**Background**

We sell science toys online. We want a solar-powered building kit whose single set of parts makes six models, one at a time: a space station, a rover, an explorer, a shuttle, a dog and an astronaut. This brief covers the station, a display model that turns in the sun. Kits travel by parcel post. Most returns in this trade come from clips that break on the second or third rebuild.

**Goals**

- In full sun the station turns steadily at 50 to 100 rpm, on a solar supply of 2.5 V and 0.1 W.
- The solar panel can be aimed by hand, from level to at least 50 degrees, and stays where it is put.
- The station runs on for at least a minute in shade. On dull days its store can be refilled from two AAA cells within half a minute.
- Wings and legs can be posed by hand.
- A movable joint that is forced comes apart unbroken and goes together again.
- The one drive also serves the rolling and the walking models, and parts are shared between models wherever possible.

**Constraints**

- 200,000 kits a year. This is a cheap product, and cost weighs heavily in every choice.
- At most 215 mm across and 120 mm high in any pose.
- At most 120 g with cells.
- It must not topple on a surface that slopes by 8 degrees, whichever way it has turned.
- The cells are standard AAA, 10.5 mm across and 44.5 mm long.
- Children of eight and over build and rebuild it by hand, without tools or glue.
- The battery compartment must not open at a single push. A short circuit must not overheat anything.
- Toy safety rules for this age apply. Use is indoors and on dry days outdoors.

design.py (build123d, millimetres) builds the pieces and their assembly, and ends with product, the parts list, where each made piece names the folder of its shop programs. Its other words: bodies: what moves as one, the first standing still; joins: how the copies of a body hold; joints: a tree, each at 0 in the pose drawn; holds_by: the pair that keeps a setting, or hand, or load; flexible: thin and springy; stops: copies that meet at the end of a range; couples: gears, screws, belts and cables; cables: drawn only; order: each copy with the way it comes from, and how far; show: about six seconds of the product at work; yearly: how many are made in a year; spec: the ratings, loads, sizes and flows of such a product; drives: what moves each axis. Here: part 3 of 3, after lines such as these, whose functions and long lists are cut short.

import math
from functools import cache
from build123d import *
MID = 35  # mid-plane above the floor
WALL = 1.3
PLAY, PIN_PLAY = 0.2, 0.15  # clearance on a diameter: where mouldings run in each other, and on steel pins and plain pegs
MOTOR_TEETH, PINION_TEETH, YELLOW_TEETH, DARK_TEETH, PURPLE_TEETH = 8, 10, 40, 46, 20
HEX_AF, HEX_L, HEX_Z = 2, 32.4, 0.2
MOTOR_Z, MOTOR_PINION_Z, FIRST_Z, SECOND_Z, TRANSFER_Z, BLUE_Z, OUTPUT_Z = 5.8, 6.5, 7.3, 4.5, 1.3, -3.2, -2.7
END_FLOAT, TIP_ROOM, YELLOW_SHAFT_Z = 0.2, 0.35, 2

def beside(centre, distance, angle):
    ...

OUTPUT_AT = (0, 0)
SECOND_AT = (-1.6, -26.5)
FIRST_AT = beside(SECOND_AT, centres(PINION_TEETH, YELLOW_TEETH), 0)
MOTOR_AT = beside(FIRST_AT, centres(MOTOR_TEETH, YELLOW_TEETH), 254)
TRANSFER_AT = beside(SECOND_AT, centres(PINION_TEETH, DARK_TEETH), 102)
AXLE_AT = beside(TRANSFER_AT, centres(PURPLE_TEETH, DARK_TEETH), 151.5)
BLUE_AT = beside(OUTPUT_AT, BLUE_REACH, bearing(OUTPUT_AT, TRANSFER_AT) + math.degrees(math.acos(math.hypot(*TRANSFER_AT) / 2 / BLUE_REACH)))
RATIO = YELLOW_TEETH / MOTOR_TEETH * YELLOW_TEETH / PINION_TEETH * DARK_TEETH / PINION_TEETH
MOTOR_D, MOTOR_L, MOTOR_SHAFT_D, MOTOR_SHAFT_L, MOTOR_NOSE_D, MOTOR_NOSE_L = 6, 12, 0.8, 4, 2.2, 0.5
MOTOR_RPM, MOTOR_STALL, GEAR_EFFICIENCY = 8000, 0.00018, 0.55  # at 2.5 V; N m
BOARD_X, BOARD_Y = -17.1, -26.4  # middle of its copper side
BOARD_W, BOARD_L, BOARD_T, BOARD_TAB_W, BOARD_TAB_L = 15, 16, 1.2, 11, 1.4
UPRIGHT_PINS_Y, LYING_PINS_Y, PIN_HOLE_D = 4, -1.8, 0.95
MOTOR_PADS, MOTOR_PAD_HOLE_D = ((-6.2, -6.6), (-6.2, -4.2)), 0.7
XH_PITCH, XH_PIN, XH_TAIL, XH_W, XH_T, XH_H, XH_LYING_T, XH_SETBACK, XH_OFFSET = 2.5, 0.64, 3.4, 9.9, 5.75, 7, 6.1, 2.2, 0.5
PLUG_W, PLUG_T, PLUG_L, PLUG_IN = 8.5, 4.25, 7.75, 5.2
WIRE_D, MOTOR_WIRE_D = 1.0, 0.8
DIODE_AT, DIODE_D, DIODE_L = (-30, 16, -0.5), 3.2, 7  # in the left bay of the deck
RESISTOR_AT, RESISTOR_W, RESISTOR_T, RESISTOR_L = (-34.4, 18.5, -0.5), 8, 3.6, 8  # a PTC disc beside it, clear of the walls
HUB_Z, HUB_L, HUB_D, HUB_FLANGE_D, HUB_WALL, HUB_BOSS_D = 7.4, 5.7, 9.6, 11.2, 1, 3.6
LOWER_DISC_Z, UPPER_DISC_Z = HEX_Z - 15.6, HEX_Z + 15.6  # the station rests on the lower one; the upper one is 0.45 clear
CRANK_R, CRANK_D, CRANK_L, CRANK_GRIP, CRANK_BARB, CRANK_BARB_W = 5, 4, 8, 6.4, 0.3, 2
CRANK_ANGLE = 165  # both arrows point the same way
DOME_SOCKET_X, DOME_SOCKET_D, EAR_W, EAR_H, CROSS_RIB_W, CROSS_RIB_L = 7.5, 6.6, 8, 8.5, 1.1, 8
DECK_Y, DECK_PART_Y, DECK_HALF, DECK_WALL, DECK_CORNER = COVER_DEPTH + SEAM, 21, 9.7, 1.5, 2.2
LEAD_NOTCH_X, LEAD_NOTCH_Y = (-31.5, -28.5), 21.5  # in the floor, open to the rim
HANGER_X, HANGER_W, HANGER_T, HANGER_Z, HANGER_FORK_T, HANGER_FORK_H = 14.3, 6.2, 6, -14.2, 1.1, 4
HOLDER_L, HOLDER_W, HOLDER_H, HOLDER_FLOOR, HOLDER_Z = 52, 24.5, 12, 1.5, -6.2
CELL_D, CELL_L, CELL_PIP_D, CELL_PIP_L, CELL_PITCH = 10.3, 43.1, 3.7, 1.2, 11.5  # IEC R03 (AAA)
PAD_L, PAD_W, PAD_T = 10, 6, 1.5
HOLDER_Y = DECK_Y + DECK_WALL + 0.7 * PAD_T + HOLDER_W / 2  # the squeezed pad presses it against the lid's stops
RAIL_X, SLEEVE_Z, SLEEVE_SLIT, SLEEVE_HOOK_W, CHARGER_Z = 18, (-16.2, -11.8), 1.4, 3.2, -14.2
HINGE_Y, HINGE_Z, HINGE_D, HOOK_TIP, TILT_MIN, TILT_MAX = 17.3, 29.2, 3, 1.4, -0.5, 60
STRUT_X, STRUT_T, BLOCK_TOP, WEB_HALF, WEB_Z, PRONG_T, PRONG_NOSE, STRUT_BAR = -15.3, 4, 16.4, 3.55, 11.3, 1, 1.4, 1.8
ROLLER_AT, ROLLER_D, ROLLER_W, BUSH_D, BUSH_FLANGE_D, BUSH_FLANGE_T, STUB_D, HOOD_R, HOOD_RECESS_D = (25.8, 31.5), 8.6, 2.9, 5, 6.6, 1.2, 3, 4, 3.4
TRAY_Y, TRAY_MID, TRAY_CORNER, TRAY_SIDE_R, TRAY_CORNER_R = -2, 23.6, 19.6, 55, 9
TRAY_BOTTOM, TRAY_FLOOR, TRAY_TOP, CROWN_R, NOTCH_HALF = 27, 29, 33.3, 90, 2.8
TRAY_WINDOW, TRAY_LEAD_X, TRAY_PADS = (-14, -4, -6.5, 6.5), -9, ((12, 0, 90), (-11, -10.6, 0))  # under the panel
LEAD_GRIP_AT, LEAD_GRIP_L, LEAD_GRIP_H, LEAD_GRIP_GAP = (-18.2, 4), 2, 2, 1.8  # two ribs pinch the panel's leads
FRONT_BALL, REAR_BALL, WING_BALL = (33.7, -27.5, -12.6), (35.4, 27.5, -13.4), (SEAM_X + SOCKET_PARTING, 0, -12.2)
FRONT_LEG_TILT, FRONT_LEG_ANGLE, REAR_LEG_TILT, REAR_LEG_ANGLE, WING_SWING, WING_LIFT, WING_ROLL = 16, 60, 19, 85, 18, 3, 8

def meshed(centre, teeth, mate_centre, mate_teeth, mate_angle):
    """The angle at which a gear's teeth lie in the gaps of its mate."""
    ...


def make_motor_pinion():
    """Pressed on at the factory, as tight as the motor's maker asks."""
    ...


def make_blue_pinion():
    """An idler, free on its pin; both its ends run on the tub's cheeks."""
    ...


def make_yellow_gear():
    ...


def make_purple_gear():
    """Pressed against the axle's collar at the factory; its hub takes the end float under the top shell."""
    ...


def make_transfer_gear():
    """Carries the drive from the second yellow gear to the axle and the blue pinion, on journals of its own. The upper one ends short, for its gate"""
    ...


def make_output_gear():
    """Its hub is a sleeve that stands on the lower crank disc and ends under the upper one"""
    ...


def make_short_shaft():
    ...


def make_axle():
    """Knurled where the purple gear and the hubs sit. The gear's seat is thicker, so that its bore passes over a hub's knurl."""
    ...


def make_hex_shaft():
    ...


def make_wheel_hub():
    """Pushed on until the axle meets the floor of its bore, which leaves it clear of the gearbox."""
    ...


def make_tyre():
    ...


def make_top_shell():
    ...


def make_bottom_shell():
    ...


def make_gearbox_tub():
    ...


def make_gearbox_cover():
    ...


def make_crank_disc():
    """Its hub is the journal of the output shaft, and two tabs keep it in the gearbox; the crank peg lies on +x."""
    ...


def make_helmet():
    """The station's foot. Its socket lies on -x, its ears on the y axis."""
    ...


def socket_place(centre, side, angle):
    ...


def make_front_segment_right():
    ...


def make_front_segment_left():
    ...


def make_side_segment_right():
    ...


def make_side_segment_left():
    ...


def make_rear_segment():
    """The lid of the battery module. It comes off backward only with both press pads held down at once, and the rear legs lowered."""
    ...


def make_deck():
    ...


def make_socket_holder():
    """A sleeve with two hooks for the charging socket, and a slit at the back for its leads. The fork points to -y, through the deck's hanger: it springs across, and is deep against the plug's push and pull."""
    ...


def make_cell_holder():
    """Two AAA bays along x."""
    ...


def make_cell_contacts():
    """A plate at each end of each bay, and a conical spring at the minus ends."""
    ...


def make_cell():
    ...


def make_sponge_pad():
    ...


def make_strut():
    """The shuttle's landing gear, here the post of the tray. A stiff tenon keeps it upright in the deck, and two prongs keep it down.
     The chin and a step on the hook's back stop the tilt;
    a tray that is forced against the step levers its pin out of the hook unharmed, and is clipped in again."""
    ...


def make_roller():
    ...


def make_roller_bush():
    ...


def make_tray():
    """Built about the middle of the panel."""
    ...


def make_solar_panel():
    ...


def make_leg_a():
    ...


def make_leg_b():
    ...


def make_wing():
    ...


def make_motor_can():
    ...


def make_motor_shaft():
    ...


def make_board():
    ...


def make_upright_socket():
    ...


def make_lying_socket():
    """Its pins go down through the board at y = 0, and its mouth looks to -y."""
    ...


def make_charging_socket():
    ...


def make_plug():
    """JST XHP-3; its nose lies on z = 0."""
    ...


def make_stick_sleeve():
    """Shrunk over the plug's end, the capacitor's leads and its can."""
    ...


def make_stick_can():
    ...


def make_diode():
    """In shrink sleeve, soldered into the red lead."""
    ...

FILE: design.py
def make_resistor():
    """A PTC disc of 7.4 x 3 in shrink sleeve, soldered into the black lead."""
    with BuildPart() as body:
        Box(RESISTOR_T, RESISTOR_W, RESISTOR_L)
        fillet(body.edges().filter_by(Axis.X), RESISTOR_W / 3)
        fillet(body.faces().filter_by(Axis.X).edges(), RESISTOR_T / 4)
    return body.part


# ---------------------------------------------------------------- Places
STATION = Pos(0, 0, MID)
BLUE_ANGLE = meshed(BLUE_AT, PINION_TEETH, OUTPUT_AT, DARK_TEETH, CRANK_ANGLE)
TRANSFER_ANGLE = meshed(TRANSFER_AT, DARK_TEETH, BLUE_AT, PINION_TEETH, BLUE_ANGLE)
AXLE_ANGLE = meshed(AXLE_AT, PURPLE_TEETH, TRANSFER_AT, DARK_TEETH, TRANSFER_ANGLE)
SECOND_ANGLE = meshed(SECOND_AT, PINION_TEETH, TRANSFER_AT, DARK_TEETH, TRANSFER_ANGLE)
FIRST_ANGLE = meshed(FIRST_AT, PINION_TEETH, SECOND_AT, YELLOW_TEETH, SECOND_ANGLE)
MOTOR_ANGLE = meshed(MOTOR_AT, MOTOR_TEETH, FIRST_AT, YELLOW_TEETH, FIRST_ANGLE)
DOME_AT = beside(OUTPUT_AT, CRANK_R - DOME_SOCKET_X, CRANK_ANGLE)
BOARD = STATION * Plane((BOARD_X, BOARD_Y, 0), x_dir=(0, 0, 1), z_dir=(-1, 0, 0)).location
UPRIGHT = BOARD * Pos(0, UPRIGHT_PINS_Y + XH_OFFSET, BOARD_T)
LYING = BOARD * Pos(0, LYING_PINS_Y, BOARD_T)
STICK = LYING * Pos(0, -XH_SETBACK, XH_LYING_T / 2) * Rot(90, 0, 180) * Pos(0, 0, XH_H - PLUG_IN)
HOLDER = STATION * Pos(0, HOLDER_Y, HOLDER_Z)
TRAY = STATION * Pos(0, TRAY_Y, 0)
ROLLER = STATION * Pos(STRUT_X + STRUT_T / 2, *ROLLER_AT) * Rot(0, 90, 0)
CHARGER_Y = DECK_PART_Y + XH_T / 2 + WALL
# Name, ball, its side and the direction of each leg
LEGS = {"Leg A-1": (FRONT_BALL, -1, 180 + FRONT_LEG_ANGLE), "Leg A-2": (REAR_BALL, 1, REAR_LEG_ANGLE), "Leg B-1": (FRONT_BALL, 1, -FRONT_LEG_ANGLE), "Leg B-2": (REAR_BALL, -1, 180 - REAR_LEG_ANGLE)}
WINGS = {"Wing-1": (WING_BALL, 1, WING_SWING), "Wing-2": (WING_BALL, -1, 180 + WING_SWING)}


def on_axis(centre, z, angle=0):
    return STATION * Pos(*centre, z) * Rot(0, 0, angle)


def leg_place(name):
    return STATION * socket_place(*LEGS[name]) * Rot(0, -(FRONT_LEG_TILT if LEGS[name][0] == FRONT_BALL else REAR_LEG_TILT), 0)


if __name__ == "__main__":
    disc, yellow, shaft, hub, tyre, pad, cell, plug = make_crank_disc(), make_yellow_gear(), make_short_shaft(), make_wheel_hub(), make_tyre(), make_sponge_pad(), make_cell(), make_plug()
    leg_a, leg_b, wing = make_leg_a(), make_leg_b(), make_wing()
    wheels = [on_axis(AXLE_AT, 0) * Rot(turn, 0, 0) * Pos(0, 0, HUB_Z) for turn in (0, 180)]
    cell_end = HOLDER_L / 2 - 1.9 - CELL_L - CELL_PIP_L
    assembly = Compound(children=[
        Pos(*DOME_AT, 0) * Rot(0, 0, CRANK_ANGLE + 180) * make_helmet(),  # Helmet-1
        on_axis(OUTPUT_AT, UPPER_DISC_Z, CRANK_ANGLE) * disc,  # Crank disc-1
        on_axis(OUTPUT_AT, LOWER_DISC_Z, CRANK_ANGLE) * Rot(180, 0, 0) * disc,  # Crank disc-2
        on_axis(OUTPUT_AT, HEX_Z, CRANK_ANGLE) * make_hex_shaft(),  # Hex shaft-1
        on_axis(OUTPUT_AT, OUTPUT_Z, CRANK_ANGLE) * make_output_gear(),  # Output gear-1
        on_axis(BLUE_AT, BLUE_Z, BLUE_ANGLE) * make_blue_pinion(),  # Blue pinion-1
        on_axis(TRANSFER_AT, TRANSFER_Z, TRANSFER_ANGLE) * make_transfer_gear(),  # Transfer gear-1
        on_axis(AXLE_AT, TRANSFER_Z, AXLE_ANGLE) * make_purple_gear(),  # Purple gear-1
        on_axis(AXLE_AT, 0) * make_axle(),  # Axle-1
        *[place * hub for place in wheels],  # Wheel hub
        *[place * Pos(0, 0, HUB_WALL) * tyre for place in wheels],  # Tyre
        on_axis(FIRST_AT, FIRST_Z, FIRST_ANGLE) * yellow,  # Yellow gear-1
        on_axis(SECOND_AT, SECOND_Z, SECOND_ANGLE) * yellow,  # Yellow gear-2
        *[on_axis(centre, z) * shaft for centre, z in ((FIRST_AT, YELLOW_SHAFT_Z), (SECOND_AT, YELLOW_SHAFT_Z), (BLUE_AT, 0))],  # Short shaft
        on_axis(MOTOR_AT, MOTOR_Z) * make_motor_can(),  # Motor can-1
        on_axis(MOTOR_AT, MOTOR_Z) * make_motor_shaft(),  # Motor shaft-1
        on_axis(MOTOR_AT, MOTOR_PINION_Z, MOTOR_ANGLE) * make_motor_pinion(),  # Motor pinion-1
        BOARD * make_board(),  # Board-1
        UPRIGHT * make_upright_socket(),  # Panel socket-1
        LYING * make_lying_socket(),  # Stick socket-1
        UPRIGHT * Pos(0, 0, XH_H - PLUG_IN) * plug,  # Panel plug-1
        STICK * plug,  # Stick plug-1
        STICK * make_stick_sleeve(),  # Stick sleeve-1
        STICK * make_stick_can(),  # Stick can-1
        STATION * make_top_shell(),  # Top shell-1
        STATION * make_bottom_shell(),  # Bottom shell-1
        STATION * make_gearbox_tub(),  # Gearbox tub-1
        STATION * make_gearbox_cover(),  # Gearbox cover-1
        STATION * make_front_segment_right(),  # Front segment right-1
        STATION * make_front_segment_left(),  # Front segment left-1
        STATION * make_side_segment_right(),  # Side segment right-1
        STATION * make_side_segment_left(),  # Side segment left-1
        STATION * make_rear_segment(),  # Rear segment-1
        STATION * make_deck(),  # Deck-1
        HOLDER * make_cell_holder(),  # Cell holder-1
        HOLDER * make_cell_contacts(),  # Cell contacts-1
        *[HOLDER * Pos(k * cell_end, k * CELL_PITCH / 2, HOLDER_FLOOR + CELL_D / 2) * Rot(0, 90 * k, 0) * cell for k in (1, -1)],  # Cell
        STATION * Pos(*DIODE_AT) * make_diode(),  # Diode-1
        STATION * Pos(*RESISTOR_AT) * make_resistor(),  # Resistor-1
        STATION * Pos(HANGER_X, CHARGER_Y, HANGER_Z) * make_socket_holder(),  # Socket holder-1
        STATION * Pos(HANGER_X, CHARGER_Y, CHARGER_Z) * Rot(0, 180, 0) * make_charging_socket(),  # Charging socket-1
        STATION * Pos(STRUT_X, 0, 0) * make_strut(),  # Strut-1
        ROLLER * Pos(0, 0, PLAY / 2) * make_roller(),  # Roller-1
        ROLLER * make_roller_bush(),  # Roller bush-1
        TRAY * make_tray(),  # Tray-1
        TRAY * Pos(0, 0, TRAY_FLOOR + PAD_T) * make_solar_panel(),  # Solar panel-1
        *[TRAY * Pos(x, y, TRAY_FLOOR) * Rot(0, 0, angle) * pad for x, y, angle in TRAY_PADS],  # Sponge pad
        STATION * Pos(0, DECK_Y + DECK_WALL, 0) * Rot(-90, 0, 0) * pad,  # Sponge pad-3
        *[leg_place(name) * leg_a for name in ("Leg A-1", "Leg A-2")],  # Leg A
        *[leg_place(name) * leg_b for name in ("Leg B-1", "Leg B-2")],  # Leg B
        *[STATION * socket_place(*place) * Rot(place[1] * WING_ROLL, -WING_LIFT, 0) * wing for place in WINGS.values()],  # Wing
    ])


# ---------------------------------------------------------------- Product
BLUE, GREY = "#22b2f6 plastic", "#565b66 plastic"
MOTOR, STICK_UNIT, HOLDER_UNIT = "coreless motor 6 x 12, shaft 0.8, 2.5 V, 8000 rpm", "storage stick: supercapacitor 3 V 3 F, sleeved onto a JST XH plug", "battery holder 2 x AAA, 52 x 24.5 x 12, 3 V"


def made(name, material, finish):
    return {name: {"folder": name.lower().replace(" ", "_"), "material": material, "finish": finish}}


def each(names, material, finish):
    return {name: entry for one in names for name, entry in made(one, material, finish).items()}


def point(x, y, z):
    return [x, y, MID + z]


def upright(name, centre, on="station"):
    return {"name": name, "type": "hinge", "on": on, "moves": name, "at": point(*centre, 0), "axis": [0, 0, 1]}


SOCKETS = {"Leg A-1": "Front segment left-1", "Leg B-1": "Front segment right-1", "Leg A-2": "Deck-1", "Leg B-2": "Deck-1", "Wing-1": "Side segment right-1", "Wing-2": "Side segment left-1"}
LIMBS = {"Leg A-1": "front left leg", "Leg B-1": "front right leg", "Leg A-2": "rear right leg", "Leg B-2": "rear left leg", "Wing-1": "right wing", "Wing-2": "left wing"}
# Each ball's range: rolling about the limb, swinging round, and raising. It ends where the limb meets its socket, the ring or the floor.
# These ends are no stops: half a newton more at the tip levers the ball out unharmed, and it is pushed in again
REACHES = {"Leg A-1": ([-60, 85], [-30, 14], [-37, 5]), "Leg B-1": ([-85, 60], [-14, 30], [-37, 5]), "Leg A-2": ([-55, 85], [-16, 36], [-44, 5]), "Leg B-2": ([-85, 75], [-36, 16], [-44, 5]),
           "Wing-1": ([-8, 37], [-28, 62], [-26, 14]), "Wing-2": ([-24, 21], [-25, 62], [-26, 21])}


def ball_joint(copy):
    (x, y, z), side, angle = {**LEGS, **WINGS}[copy]
    across = [round(v, 4) for v in (*beside((0, 0), 1, angle - 90), 0)]
    return {"name": LIMBS[copy], "type": "ball", "on": "station", "moves": LIMBS[copy], "at": point(side * x, y, z), "axis": across, "range": dict(zip(("tilt", "lean", "turn"), REACHES[copy])), "holds_by": [copy, SOCKETS[copy]]}


def put(copies, way=None, travel=30, **more):
    return {"put": [copies] if isinstance(copies, str) else copies, **({"from": way, "travel": travel} if way else {}), **more}


def group(name, *steps):
    return {"group": name, "steps": list(steps)}


UP, DOWN, LEFT, RIGHT, FRONT, BACK = [0, 0, 1], [0, 0, -1], [-1, 0, 0], [1, 0, 0], [0, -1, 0], [0, 1, 0]


def lead(colour, d, *way, on_tray=0):
    """A wire through (x, y, z, direction); its first points may ride on the tray."""
    return {"d": d, "finish": f"{colour} plastic", "through": [["tray" if k < on_tray else "station", point(*p[:3]), p[3]] for k, p in enumerate(way)]}


def motor_lead(colour, k):
    (x, y), (pad_z, pad_y), cap = MOTOR_AT, MOTOR_PADS[k], MOTOR_Z - MOTOR_L
    x, z, run = x + 0.9 - 1.2 * k, cap - 3.9 + 0.9 * k, y + 6.6
    return lead(colour, MOTOR_WIRE_D, (x, y, cap, DOWN), (x, y + 3.5, z, BACK), (x - 3.1, run, z, LEFT), (-4, run, z, LEFT), (BOARD_X + 2.5, BOARD_Y + pad_y, pad_z, LEFT), (BOARD_X, BOARD_Y + pad_y, pad_z, LEFT))


def panel_lead(colour, k, *loop):
    """Along the tray's underside and through its grip, then in a slack loop down to the plug: 70 long, of which the raised tray needs 52."""
    y, under, plug_x, plug_y = TRAY_Y + LEAD_GRIP_AT[1], TRAY_BOTTOM - 0.8, BOARD_X - BOARD_T - XH_H + PLUG_IN - PLUG_L, BOARD_Y + UPRIGHT_PINS_Y
    start = (TRAY_LEAD_X, y - 1.5 * k, TRAY_FLOOR + PAD_T, DOWN), (TRAY_LEAD_X - 4.5, y - 0.6 * k, under, LEFT), (LEAD_GRIP_AT[0] - LEAD_GRIP_L / 2, y - k * LEAD_GRIP_GAP / 4, under, LEFT)
    return lead(colour, WIRE_D, *start, *loop, (plug_x - 4, plug_y + 4, k * XH_PITCH, FRONT), (plug_x, plug_y, k * XH_PITCH, RIGHT), on_tray=3)


def holder_lead(k, part_at, part_length):
    """From a contact plate over the holder's end into the deck's left bay, and down to the part that is soldered into it."""
    x, y, over, (part_x, part_y, part_z) = 2 - HOLDER_L / 2, HOLDER_Y - k * CELL_PITCH / 2, HOLDER_Z + HOLDER_H + 1, part_at
    return (x, y, over - 2.8, [0.5, -0.2, 1]), (x - 0.9, y - 0.8, over, [-1, -0.5, 0]), *[(part_x + 2.2, part_y + 5, over - 0.2, [-0.7, -1, 0])] * (k < 0), (part_x, part_y, part_z + part_length / 2, DOWN)


def charger_lead(k, part_at, part_length):
    """On from that part through the notch in the rim, and under the deck to the charging socket. It lifts out of the notch when the holder is drawn for new cells."""
    (part_x, part_y, part_z), x, y, z, pin = part_at, sum(LEAD_NOTCH_X) / 2 + k * 0.6, 13.4 + k * 0.6, -DECK_HALF - 0.8, HANGER_X - k * XH_PITCH
    inside = (part_x, part_y, part_z - part_length / 2, DOWN), ((part_x + x) / 2, 20.3, DECK_WALL + 1.3 - DECK_HALF, [x - part_x, 4, 0]), (x, LEAD_NOTCH_Y + 1.7, z + 1, DOWN)
    under = (x, 20.3, z - 2, FRONT), (x + 4, y, z - 0.4, RIGHT), (4, y, z, RIGHT), (9.3 - k * 0.7, 20 + k * 0.5, z, [0.3, 1, 0])
    return *inside, *under, *[(pin - 3.5, CHARGER_Y - 1.6, z - 0.3, [1, 0.3, 0])] * (k < 0), (pin, CHARGER_Y - XH_OFFSET, CHARGER_Z, DOWN)


RED, BLACK = "#e01818", "black"

product = {
    "name": "Solar 6-in-1 robot kit, built as the space station",
    "yearly": 200000,
    "pieces": {
        **each(["Top shell", "Bottom shell", "Gearbox tub", "Gearbox cover", "Front segment right", "Front segment left", "Side segment right", "Side segment left", "Rear segment", "Wheel hub"], "ABS", BLUE),
        **each(["Helmet", "Crank disc", "Output gear", "Transfer gear", "Deck", "Socket holder", "Strut", "Roller", "Roller bush", "Tray", "Leg A", "Leg B", "Wing"], "ABS", GREY),
        **made("Motor pinion", "acetal (POM)", "white plastic"),
        **made("Yellow gear", "acetal (POM)", "#f5d416 plastic"),
        **made("Purple gear", "acetal (POM)", "#9127b5 plastic"),
        **made("Blue pinion", "acetal (POM)", "#62c8f5 plastic"),
        **each(["Short shaft", "Axle", "Hex shaft"], "cold-heading steel C10C", "nickel"),
        **made("Tyre", "rubber", "black rubber"),
        **made("Sponge pad", "foam", "#dddddd plastic"),
        **made("Board", "FR4", "#8a3f16 plastic"),
        "Motor can": {"bought": MOTOR, "material": "steel, nickel plated", "finish": "nickel", "grams": 1.33},
        "Motor shaft": {"bought": MOTOR, "material": "stainless steel", "finish": "steel", "grams": 0.07},
        "Panel socket": {"bought": "JST B3B-XH-A socket, upright", "material": "PA6", "finish": "white plastic", "grams": 0.3},
        "Stick socket": {"bought": "JST S3B-XH-A socket, lying", "material": "PA6", "finish": "white plastic", "grams": 0.35},
        "Charging socket": {"bought": "JST XH socket on a lead, three ways", "material": "PA6", "finish": "white plastic", "grams": 0.3},
        "Panel plug": {"bought": "JST XHP-3 plug", "material": "PA6", "finish": "white plastic", "grams": 0.25},
        "Stick plug": {"bought": STICK_UNIT, "material": "PA6", "finish": "white plastic", "grams": 0.25},
        "Stick sleeve": {"bought": STICK_UNIT, "material": "PVC", "finish": "#35a843 plastic", "grams": 0.4},
        "Stick can": {"bought": STICK_UNIT, "material": "aluminium", "finish": "aluminium", "grams": 1.5},
        "Solar panel": {"bought": "small solar panel 2.5 V 0.1 W, 36 x 30 x 2.5, epoxy", "material": "epoxy", "finish": "#33353f plastic", "grams": 4},
        "Cell holder": {"bought": HOLDER_UNIT, "material": "ABS", "finish": "black plastic", "grams": 4.4},
        "Cell contacts": {"bought": HOLDER_UNIT, "material": "spring steel, nickel plated", "finish": "nickel", "grams": 0.7, "flexible": True},
        "Diode": {"bought": "diode 1N4001, 50 V 1 A, in shrink sleeve", "material": "epoxy", "finish": "black plastic", "grams": 0.3},
        "Resistor": {"bought": "PTC resistor (resettable fuse) 0.7 ohm, holds 0.4 A, trips at 0.8 A, in shrink sleeve", "material": "epoxy", "finish": "black plastic", "grams": 0.5},
        "Cell": {"bought": "CELL AAA", "grams": 11.5},
    },
    "bodies": {
        "foot": ["Helmet-1", "Crank disc-1", "Crank disc-2", "Hex shaft-1", "Output gear-1"],
        "station": ["Gearbox tub-1", "Gearbox cover-1", "Top shell-1", "Bottom shell-1", "Short shaft-1", "Short shaft-2", "Short shaft-3", "Motor can-1", "Board-1", "Panel socket-1", "Stick socket-1", "Panel plug-1",
                    "Stick plug-1", "Stick sleeve-1", "Stick can-1", "Front segment right-1", "Front segment left-1", "Side segment right-1", "Side segment left-1", "Rear segment-1", "Deck-1",
                    "Cell holder-1", "Cell contacts-1", "Cell-1", "Cell-2", "Sponge pad-3", "Diode-1", "Resistor-1", "Socket holder-1", "Charging socket-1", "Strut-1", "Roller bush-1"],
        "blue pinion": ["Blue pinion-1"],
        "transfer gear": ["Transfer gear-1"],
        "wheels": ["Purple gear-1", "Axle-1", "Wheel hub-1", "Wheel hub-2", "Tyre-1", "Tyre-2"],
        "second gear": ["Yellow gear-2"],
        "first gear": ["Yellow gear-1"],
        "rotor": ["Motor shaft-1", "Motor pinion-1"],
        "tray": ["Tray-1", "Solar panel-1", "Sponge pad-1", "Sponge pad-2"],
        "roller": ["Roller-1"],
        **{body: [copy] for copy, body in LIMBS.items()},
    },
    "joins": [
        # Push fits: the hexagon's flats carry the torque, the shaft bottoms in the discs, and their tabs and the gear's sleeve shut all in
        ["Hex shaft-1", "Output gear-1", "press"], ["Hex shaft-1", "Crank disc-1", "press"], ["Hex shaft-1", "Crank disc-2", "press"],
        ["Crank disc-2", "Helmet-1", "snap"], ["Socket holder-1", "Deck-1", "snap"], ["Strut-1", "Roller bush-1", "press"],
        ["Axle-1", "Purple gear-1", "press"], ["Motor shaft-1", "Motor pinion-1", "press"],
        ["Axle-1", "Wheel hub-1", "press"], ["Axle-1", "Wheel hub-2", "press"], ["Wheel hub-1", "Tyre-1", "press"], ["Wheel hub-2", "Tyre-2", "press"],
        ["Motor can-1", "Bottom shell-1", "press"], ["Top shell-1", "Bottom shell-1", "snap"],
        ["Panel socket-1", "Board-1", "solder"], ["Stick socket-1", "Board-1", "solder"],
        ["Panel plug-1", "Panel socket-1", "press"], ["Stick plug-1", "Stick socket-1", "press"],  # by their own contacts and friction locks
        ["Gearbox tub-1", "Top shell-1", "snap"], ["Gearbox tub-1", "Bottom shell-1", "snap"], ["Gearbox cover-1", "Gearbox tub-1", "snap"],
        *[[segment, shell, "snap"] for segment in ("Front segment right-1", "Front segment left-1") for shell in ("Top shell-1", "Bottom shell-1")],
        ["Side segment right-1", "Deck-1", "snap"], ["Side segment left-1", "Deck-1", "snap"], ["Rear segment-1", "Deck-1", "snap"],
        ["Side segment right-1", "Front segment right-1", "snap"], ["Side segment left-1", "Front segment left-1", "snap"],
        ["Charging socket-1", "Socket holder-1", "snap"], ["Strut-1", "Deck-1", "snap"],
        ["Sponge pad-3", "Deck-1", "glue"], *[[pad, face, "glue"] for pad in ("Sponge pad-1", "Sponge pad-2") for face in ("Tray-1", "Solar panel-1")],  # self-adhesive
    ],
    "joints": [
        {"name": "spin", "type": "hinge", "on": "foot", "moves": "station", "at": point(*OUTPUT_AT, 0), "axis": UP},
        upright("blue pinion", BLUE_AT), upright("transfer gear", TRANSFER_AT), upright("wheels", AXLE_AT), upright("second gear", SECOND_AT), upright("first gear", FIRST_AT), upright("rotor", MOTOR_AT),
        {"name": "tilt", "type": "hinge", "on": "station", "moves": "tray", "at": point(STRUT_X, HINGE_Y, HINGE_Z), "axis": LEFT, "range": [TILT_MIN, TILT_MAX], "holds_by": ["Tray-1", "Strut-1"]},
        {"name": "roller", "type": "hinge", "on": "station", "moves": "roller", "at": point(STRUT_X + STRUT_T, *ROLLER_AT), "axis": RIGHT},
        *[ball_joint(copy) for copy in LIMBS],
    ],
    "stops": [{"joint": "tilt", "at": TILT_MIN, "between": ["Tray-1", "Strut-1"]}, {"joint": "tilt", "at": TILT_MAX, "between": ["Tray-1", "Strut-1"]}],
    "couples": [
        {"follows": "blue pinion", "drive": "spin", "ratio": DARK_TEETH / PINION_TEETH, "between": ["Blue pinion-1", "Output gear-1"]},
        {"follows": "transfer gear", "drive": "blue pinion", "ratio": -PINION_TEETH / DARK_TEETH, "between": ["Transfer gear-1", "Blue pinion-1"]},
        {"follows": "wheels", "drive": "transfer gear", "ratio": -DARK_TEETH / PURPLE_TEETH, "between": ["Purple gear-1", "Transfer gear-1"]},
        {"follows": "second gear", "drive": "transfer gear", "ratio": -DARK_TEETH / PINION_TEETH, "between": ["Yellow gear-2", "Transfer gear-1"]},
        {"follows": "first gear", "drive": "second gear", "ratio": -YELLOW_TEETH / PINION_TEETH, "between": ["Yellow gear-1", "Yellow gear-2"]},
        {"follows": "rotor", "drive": "first gear", "ratio": -YELLOW_TEETH / MOTOR_TEETH, "between": ["Motor pinion-1", "Yellow gear-1"]},
    ],
    "drives": [{"joint": "spin", "by": ["Motor can-1", "Motor shaft-1"], "rated": round(MOTOR_STALL * RATIO * GEAR_EFFICIENCY / 3, 4), "peak": round(MOTOR_STALL * RATIO * GEAR_EFFICIENCY, 4), "speed": round(6 * MOTOR_RPM / RATIO)}],
    # Rail 1, 2.5 V: the panel gives 40 mA through its red and black leads and the plug in the upright socket. On the board it lies in parallel with the
    # stick (3 F) and the motor (red and blue leads, 63 mA at stall). There is no driver, sensor or switch. Without the stick the station starts and stops
    # with the sun. An empty stick holds it back for one to three minutes while it charges, and a full one runs it on in shade until it is pulled out.
    # Rail 2, 3 V: two AAA cells feed the charging socket, into which the stick is moved, with the battery module taken off or the station turned over.
    # The diode keeps the stick under 2.8 V. Charging starts at 1.8 A and is nine tenths done in 10 s, too soon to trip the PTC; a short draws 2.1 A, trips
    # it within 4 s and then leaves 0.6 W in it, inside the deck. Red is pin 1 and black pin 3 of every plug.
    "cables": [
        motor_lead(RED, 0), motor_lead("#1c46c8", 1),
        panel_lead(RED, 1, (-26.5, 3, 24.5, [-1, 0.4, -0.7]), (-28, 6, 13, DOWN), (-28, 4.5, -2, [0, -0.5, -1]), (-29, -2.5, -5.5, FRONT), (-31.5, -11, 0.5, [-0.1, -1, 0.6])),
        panel_lead(BLACK, -1, (-28, 6.5, 26, [-1, 0.5, -0.2]), (-33.5, 6, 19, [0, -0.4, -1]), (-31, 2.5, 6, [0.1, -0.1, -1]), (-31, -3, -7, [0, -1, -0.4]), (-31.5, -11, -5, [0, -1, 0.5])),
        *[lead(colour, WIRE_D, *way(k, *part)) for colour, k, *part in ((RED, 1, DIODE_AT, DIODE_L), (BLACK, -1, RESISTOR_AT, RESISTOR_L)) for way in (holder_lead, charger_lead)],
    ],
    # Motor and board, panel and plug, and holder, diode, resistor and charging socket come joined by their leads, and go in one after the other; no lead is threaded through a hole
    "order": [
        group("motor", put(["Motor can-1", "Motor shaft-1"]), put("Motor pinion-1", UP, 6)),
        group("board", put("Board-1"), put(["Panel socket-1", "Stick socket-1"], LEFT, 10)),
        group("axle", put("Axle-1"), put("Purple gear-1", UP, 15)),
        group("top wheel", put("Wheel hub-1"), put("Tyre-1", UP, 8)),
        group("bottom wheel", put("Wheel hub-2"), put("Tyre-2", DOWN, 8)),
        group("idler", put("Short shaft-3"), put("Blue pinion-1", UP, 15)),
        group("output", put("Hex shaft-1"), put("Crank disc-2", DOWN, 8), put("Output gear-1", UP, 30), put("Crank disc-1", UP, 8)),
        group("cells", put(["Cell holder-1", "Cell contacts-1"]), put(["Cell-1", "Cell-2"], UP, 15)),
        group("charger", put("Socket holder-1"), put("Charging socket-1", DOWN, 10)),
        group("battery module", put("Deck-1"), put("Sponge pad-3", BACK), put("@cells", BACK), put(["Diode-1", "Resistor-1"], BACK), put("@charger", BACK), put("Rear segment-1", BACK)),
        group("landing gear", put("Strut-1"), put("Roller-1", RIGHT, 8), put("Roller bush-1", RIGHT, 8)),
        group("solar module", put("Tray-1"), put(["Sponge pad-1", "Sponge pad-2"], UP, 8), put("Solar panel-1", UP, 8)),
        put("Bottom shell-1"), put("@motor", UP, 20), put("@board", UP, 20), put(["Short shaft-1", "Short shaft-2"], UP, 20),
        put("Transfer gear-1", UP, 20), put("@axle", UP, 25), put("Yellow gear-2", UP, 15), put("Yellow gear-1", UP, 15), put("Top shell-1", UP, 20),
        put("@top wheel", UP, 15), put("@bottom wheel", DOWN, 15),
        put("Gearbox tub-1", BACK), {"put": ["@idler"], "path": [[0.6, 1.2, 0], [0, 20, 0]]}, put("@output", BACK, 30), put("Gearbox cover-1", BACK),
        put("@battery module", BACK, 20), put("@landing gear", UP, 15), {"put": ["@solar module"], "path": [[0, -3.5, 0], [0, 0, 25]]}, put("Panel plug-1", LEFT, 20),
        put("Front segment right-1", FRONT, 40), put("Front segment left-1", FRONT, 40), put("Side segment right-1", RIGHT, 20), put("Side segment left-1", LEFT, 20),
        put(["Leg A-1", "Leg B-1"], FRONT, 20), put(["Leg A-2", "Leg B-2"], BACK, 20), put("Wing-1", RIGHT, 20), put("Wing-2", LEFT, 20),
        put(["Stick plug-1", "Stick sleeve-1", "Stick can-1"], FRONT), put("Helmet-1", DOWN, 15),
    ],
    "show": [{"move": {"tilt": 40}, "seconds": 1.2}, {"move": {"spin": 720}, "seconds": 4, "steady": True}, {"move": {"tilt": 0}, "seconds": 1}],
    "spec": {"grams": 108, "volts": 2.5, "watts": 0.1, "size": [191, None, 71]},
}
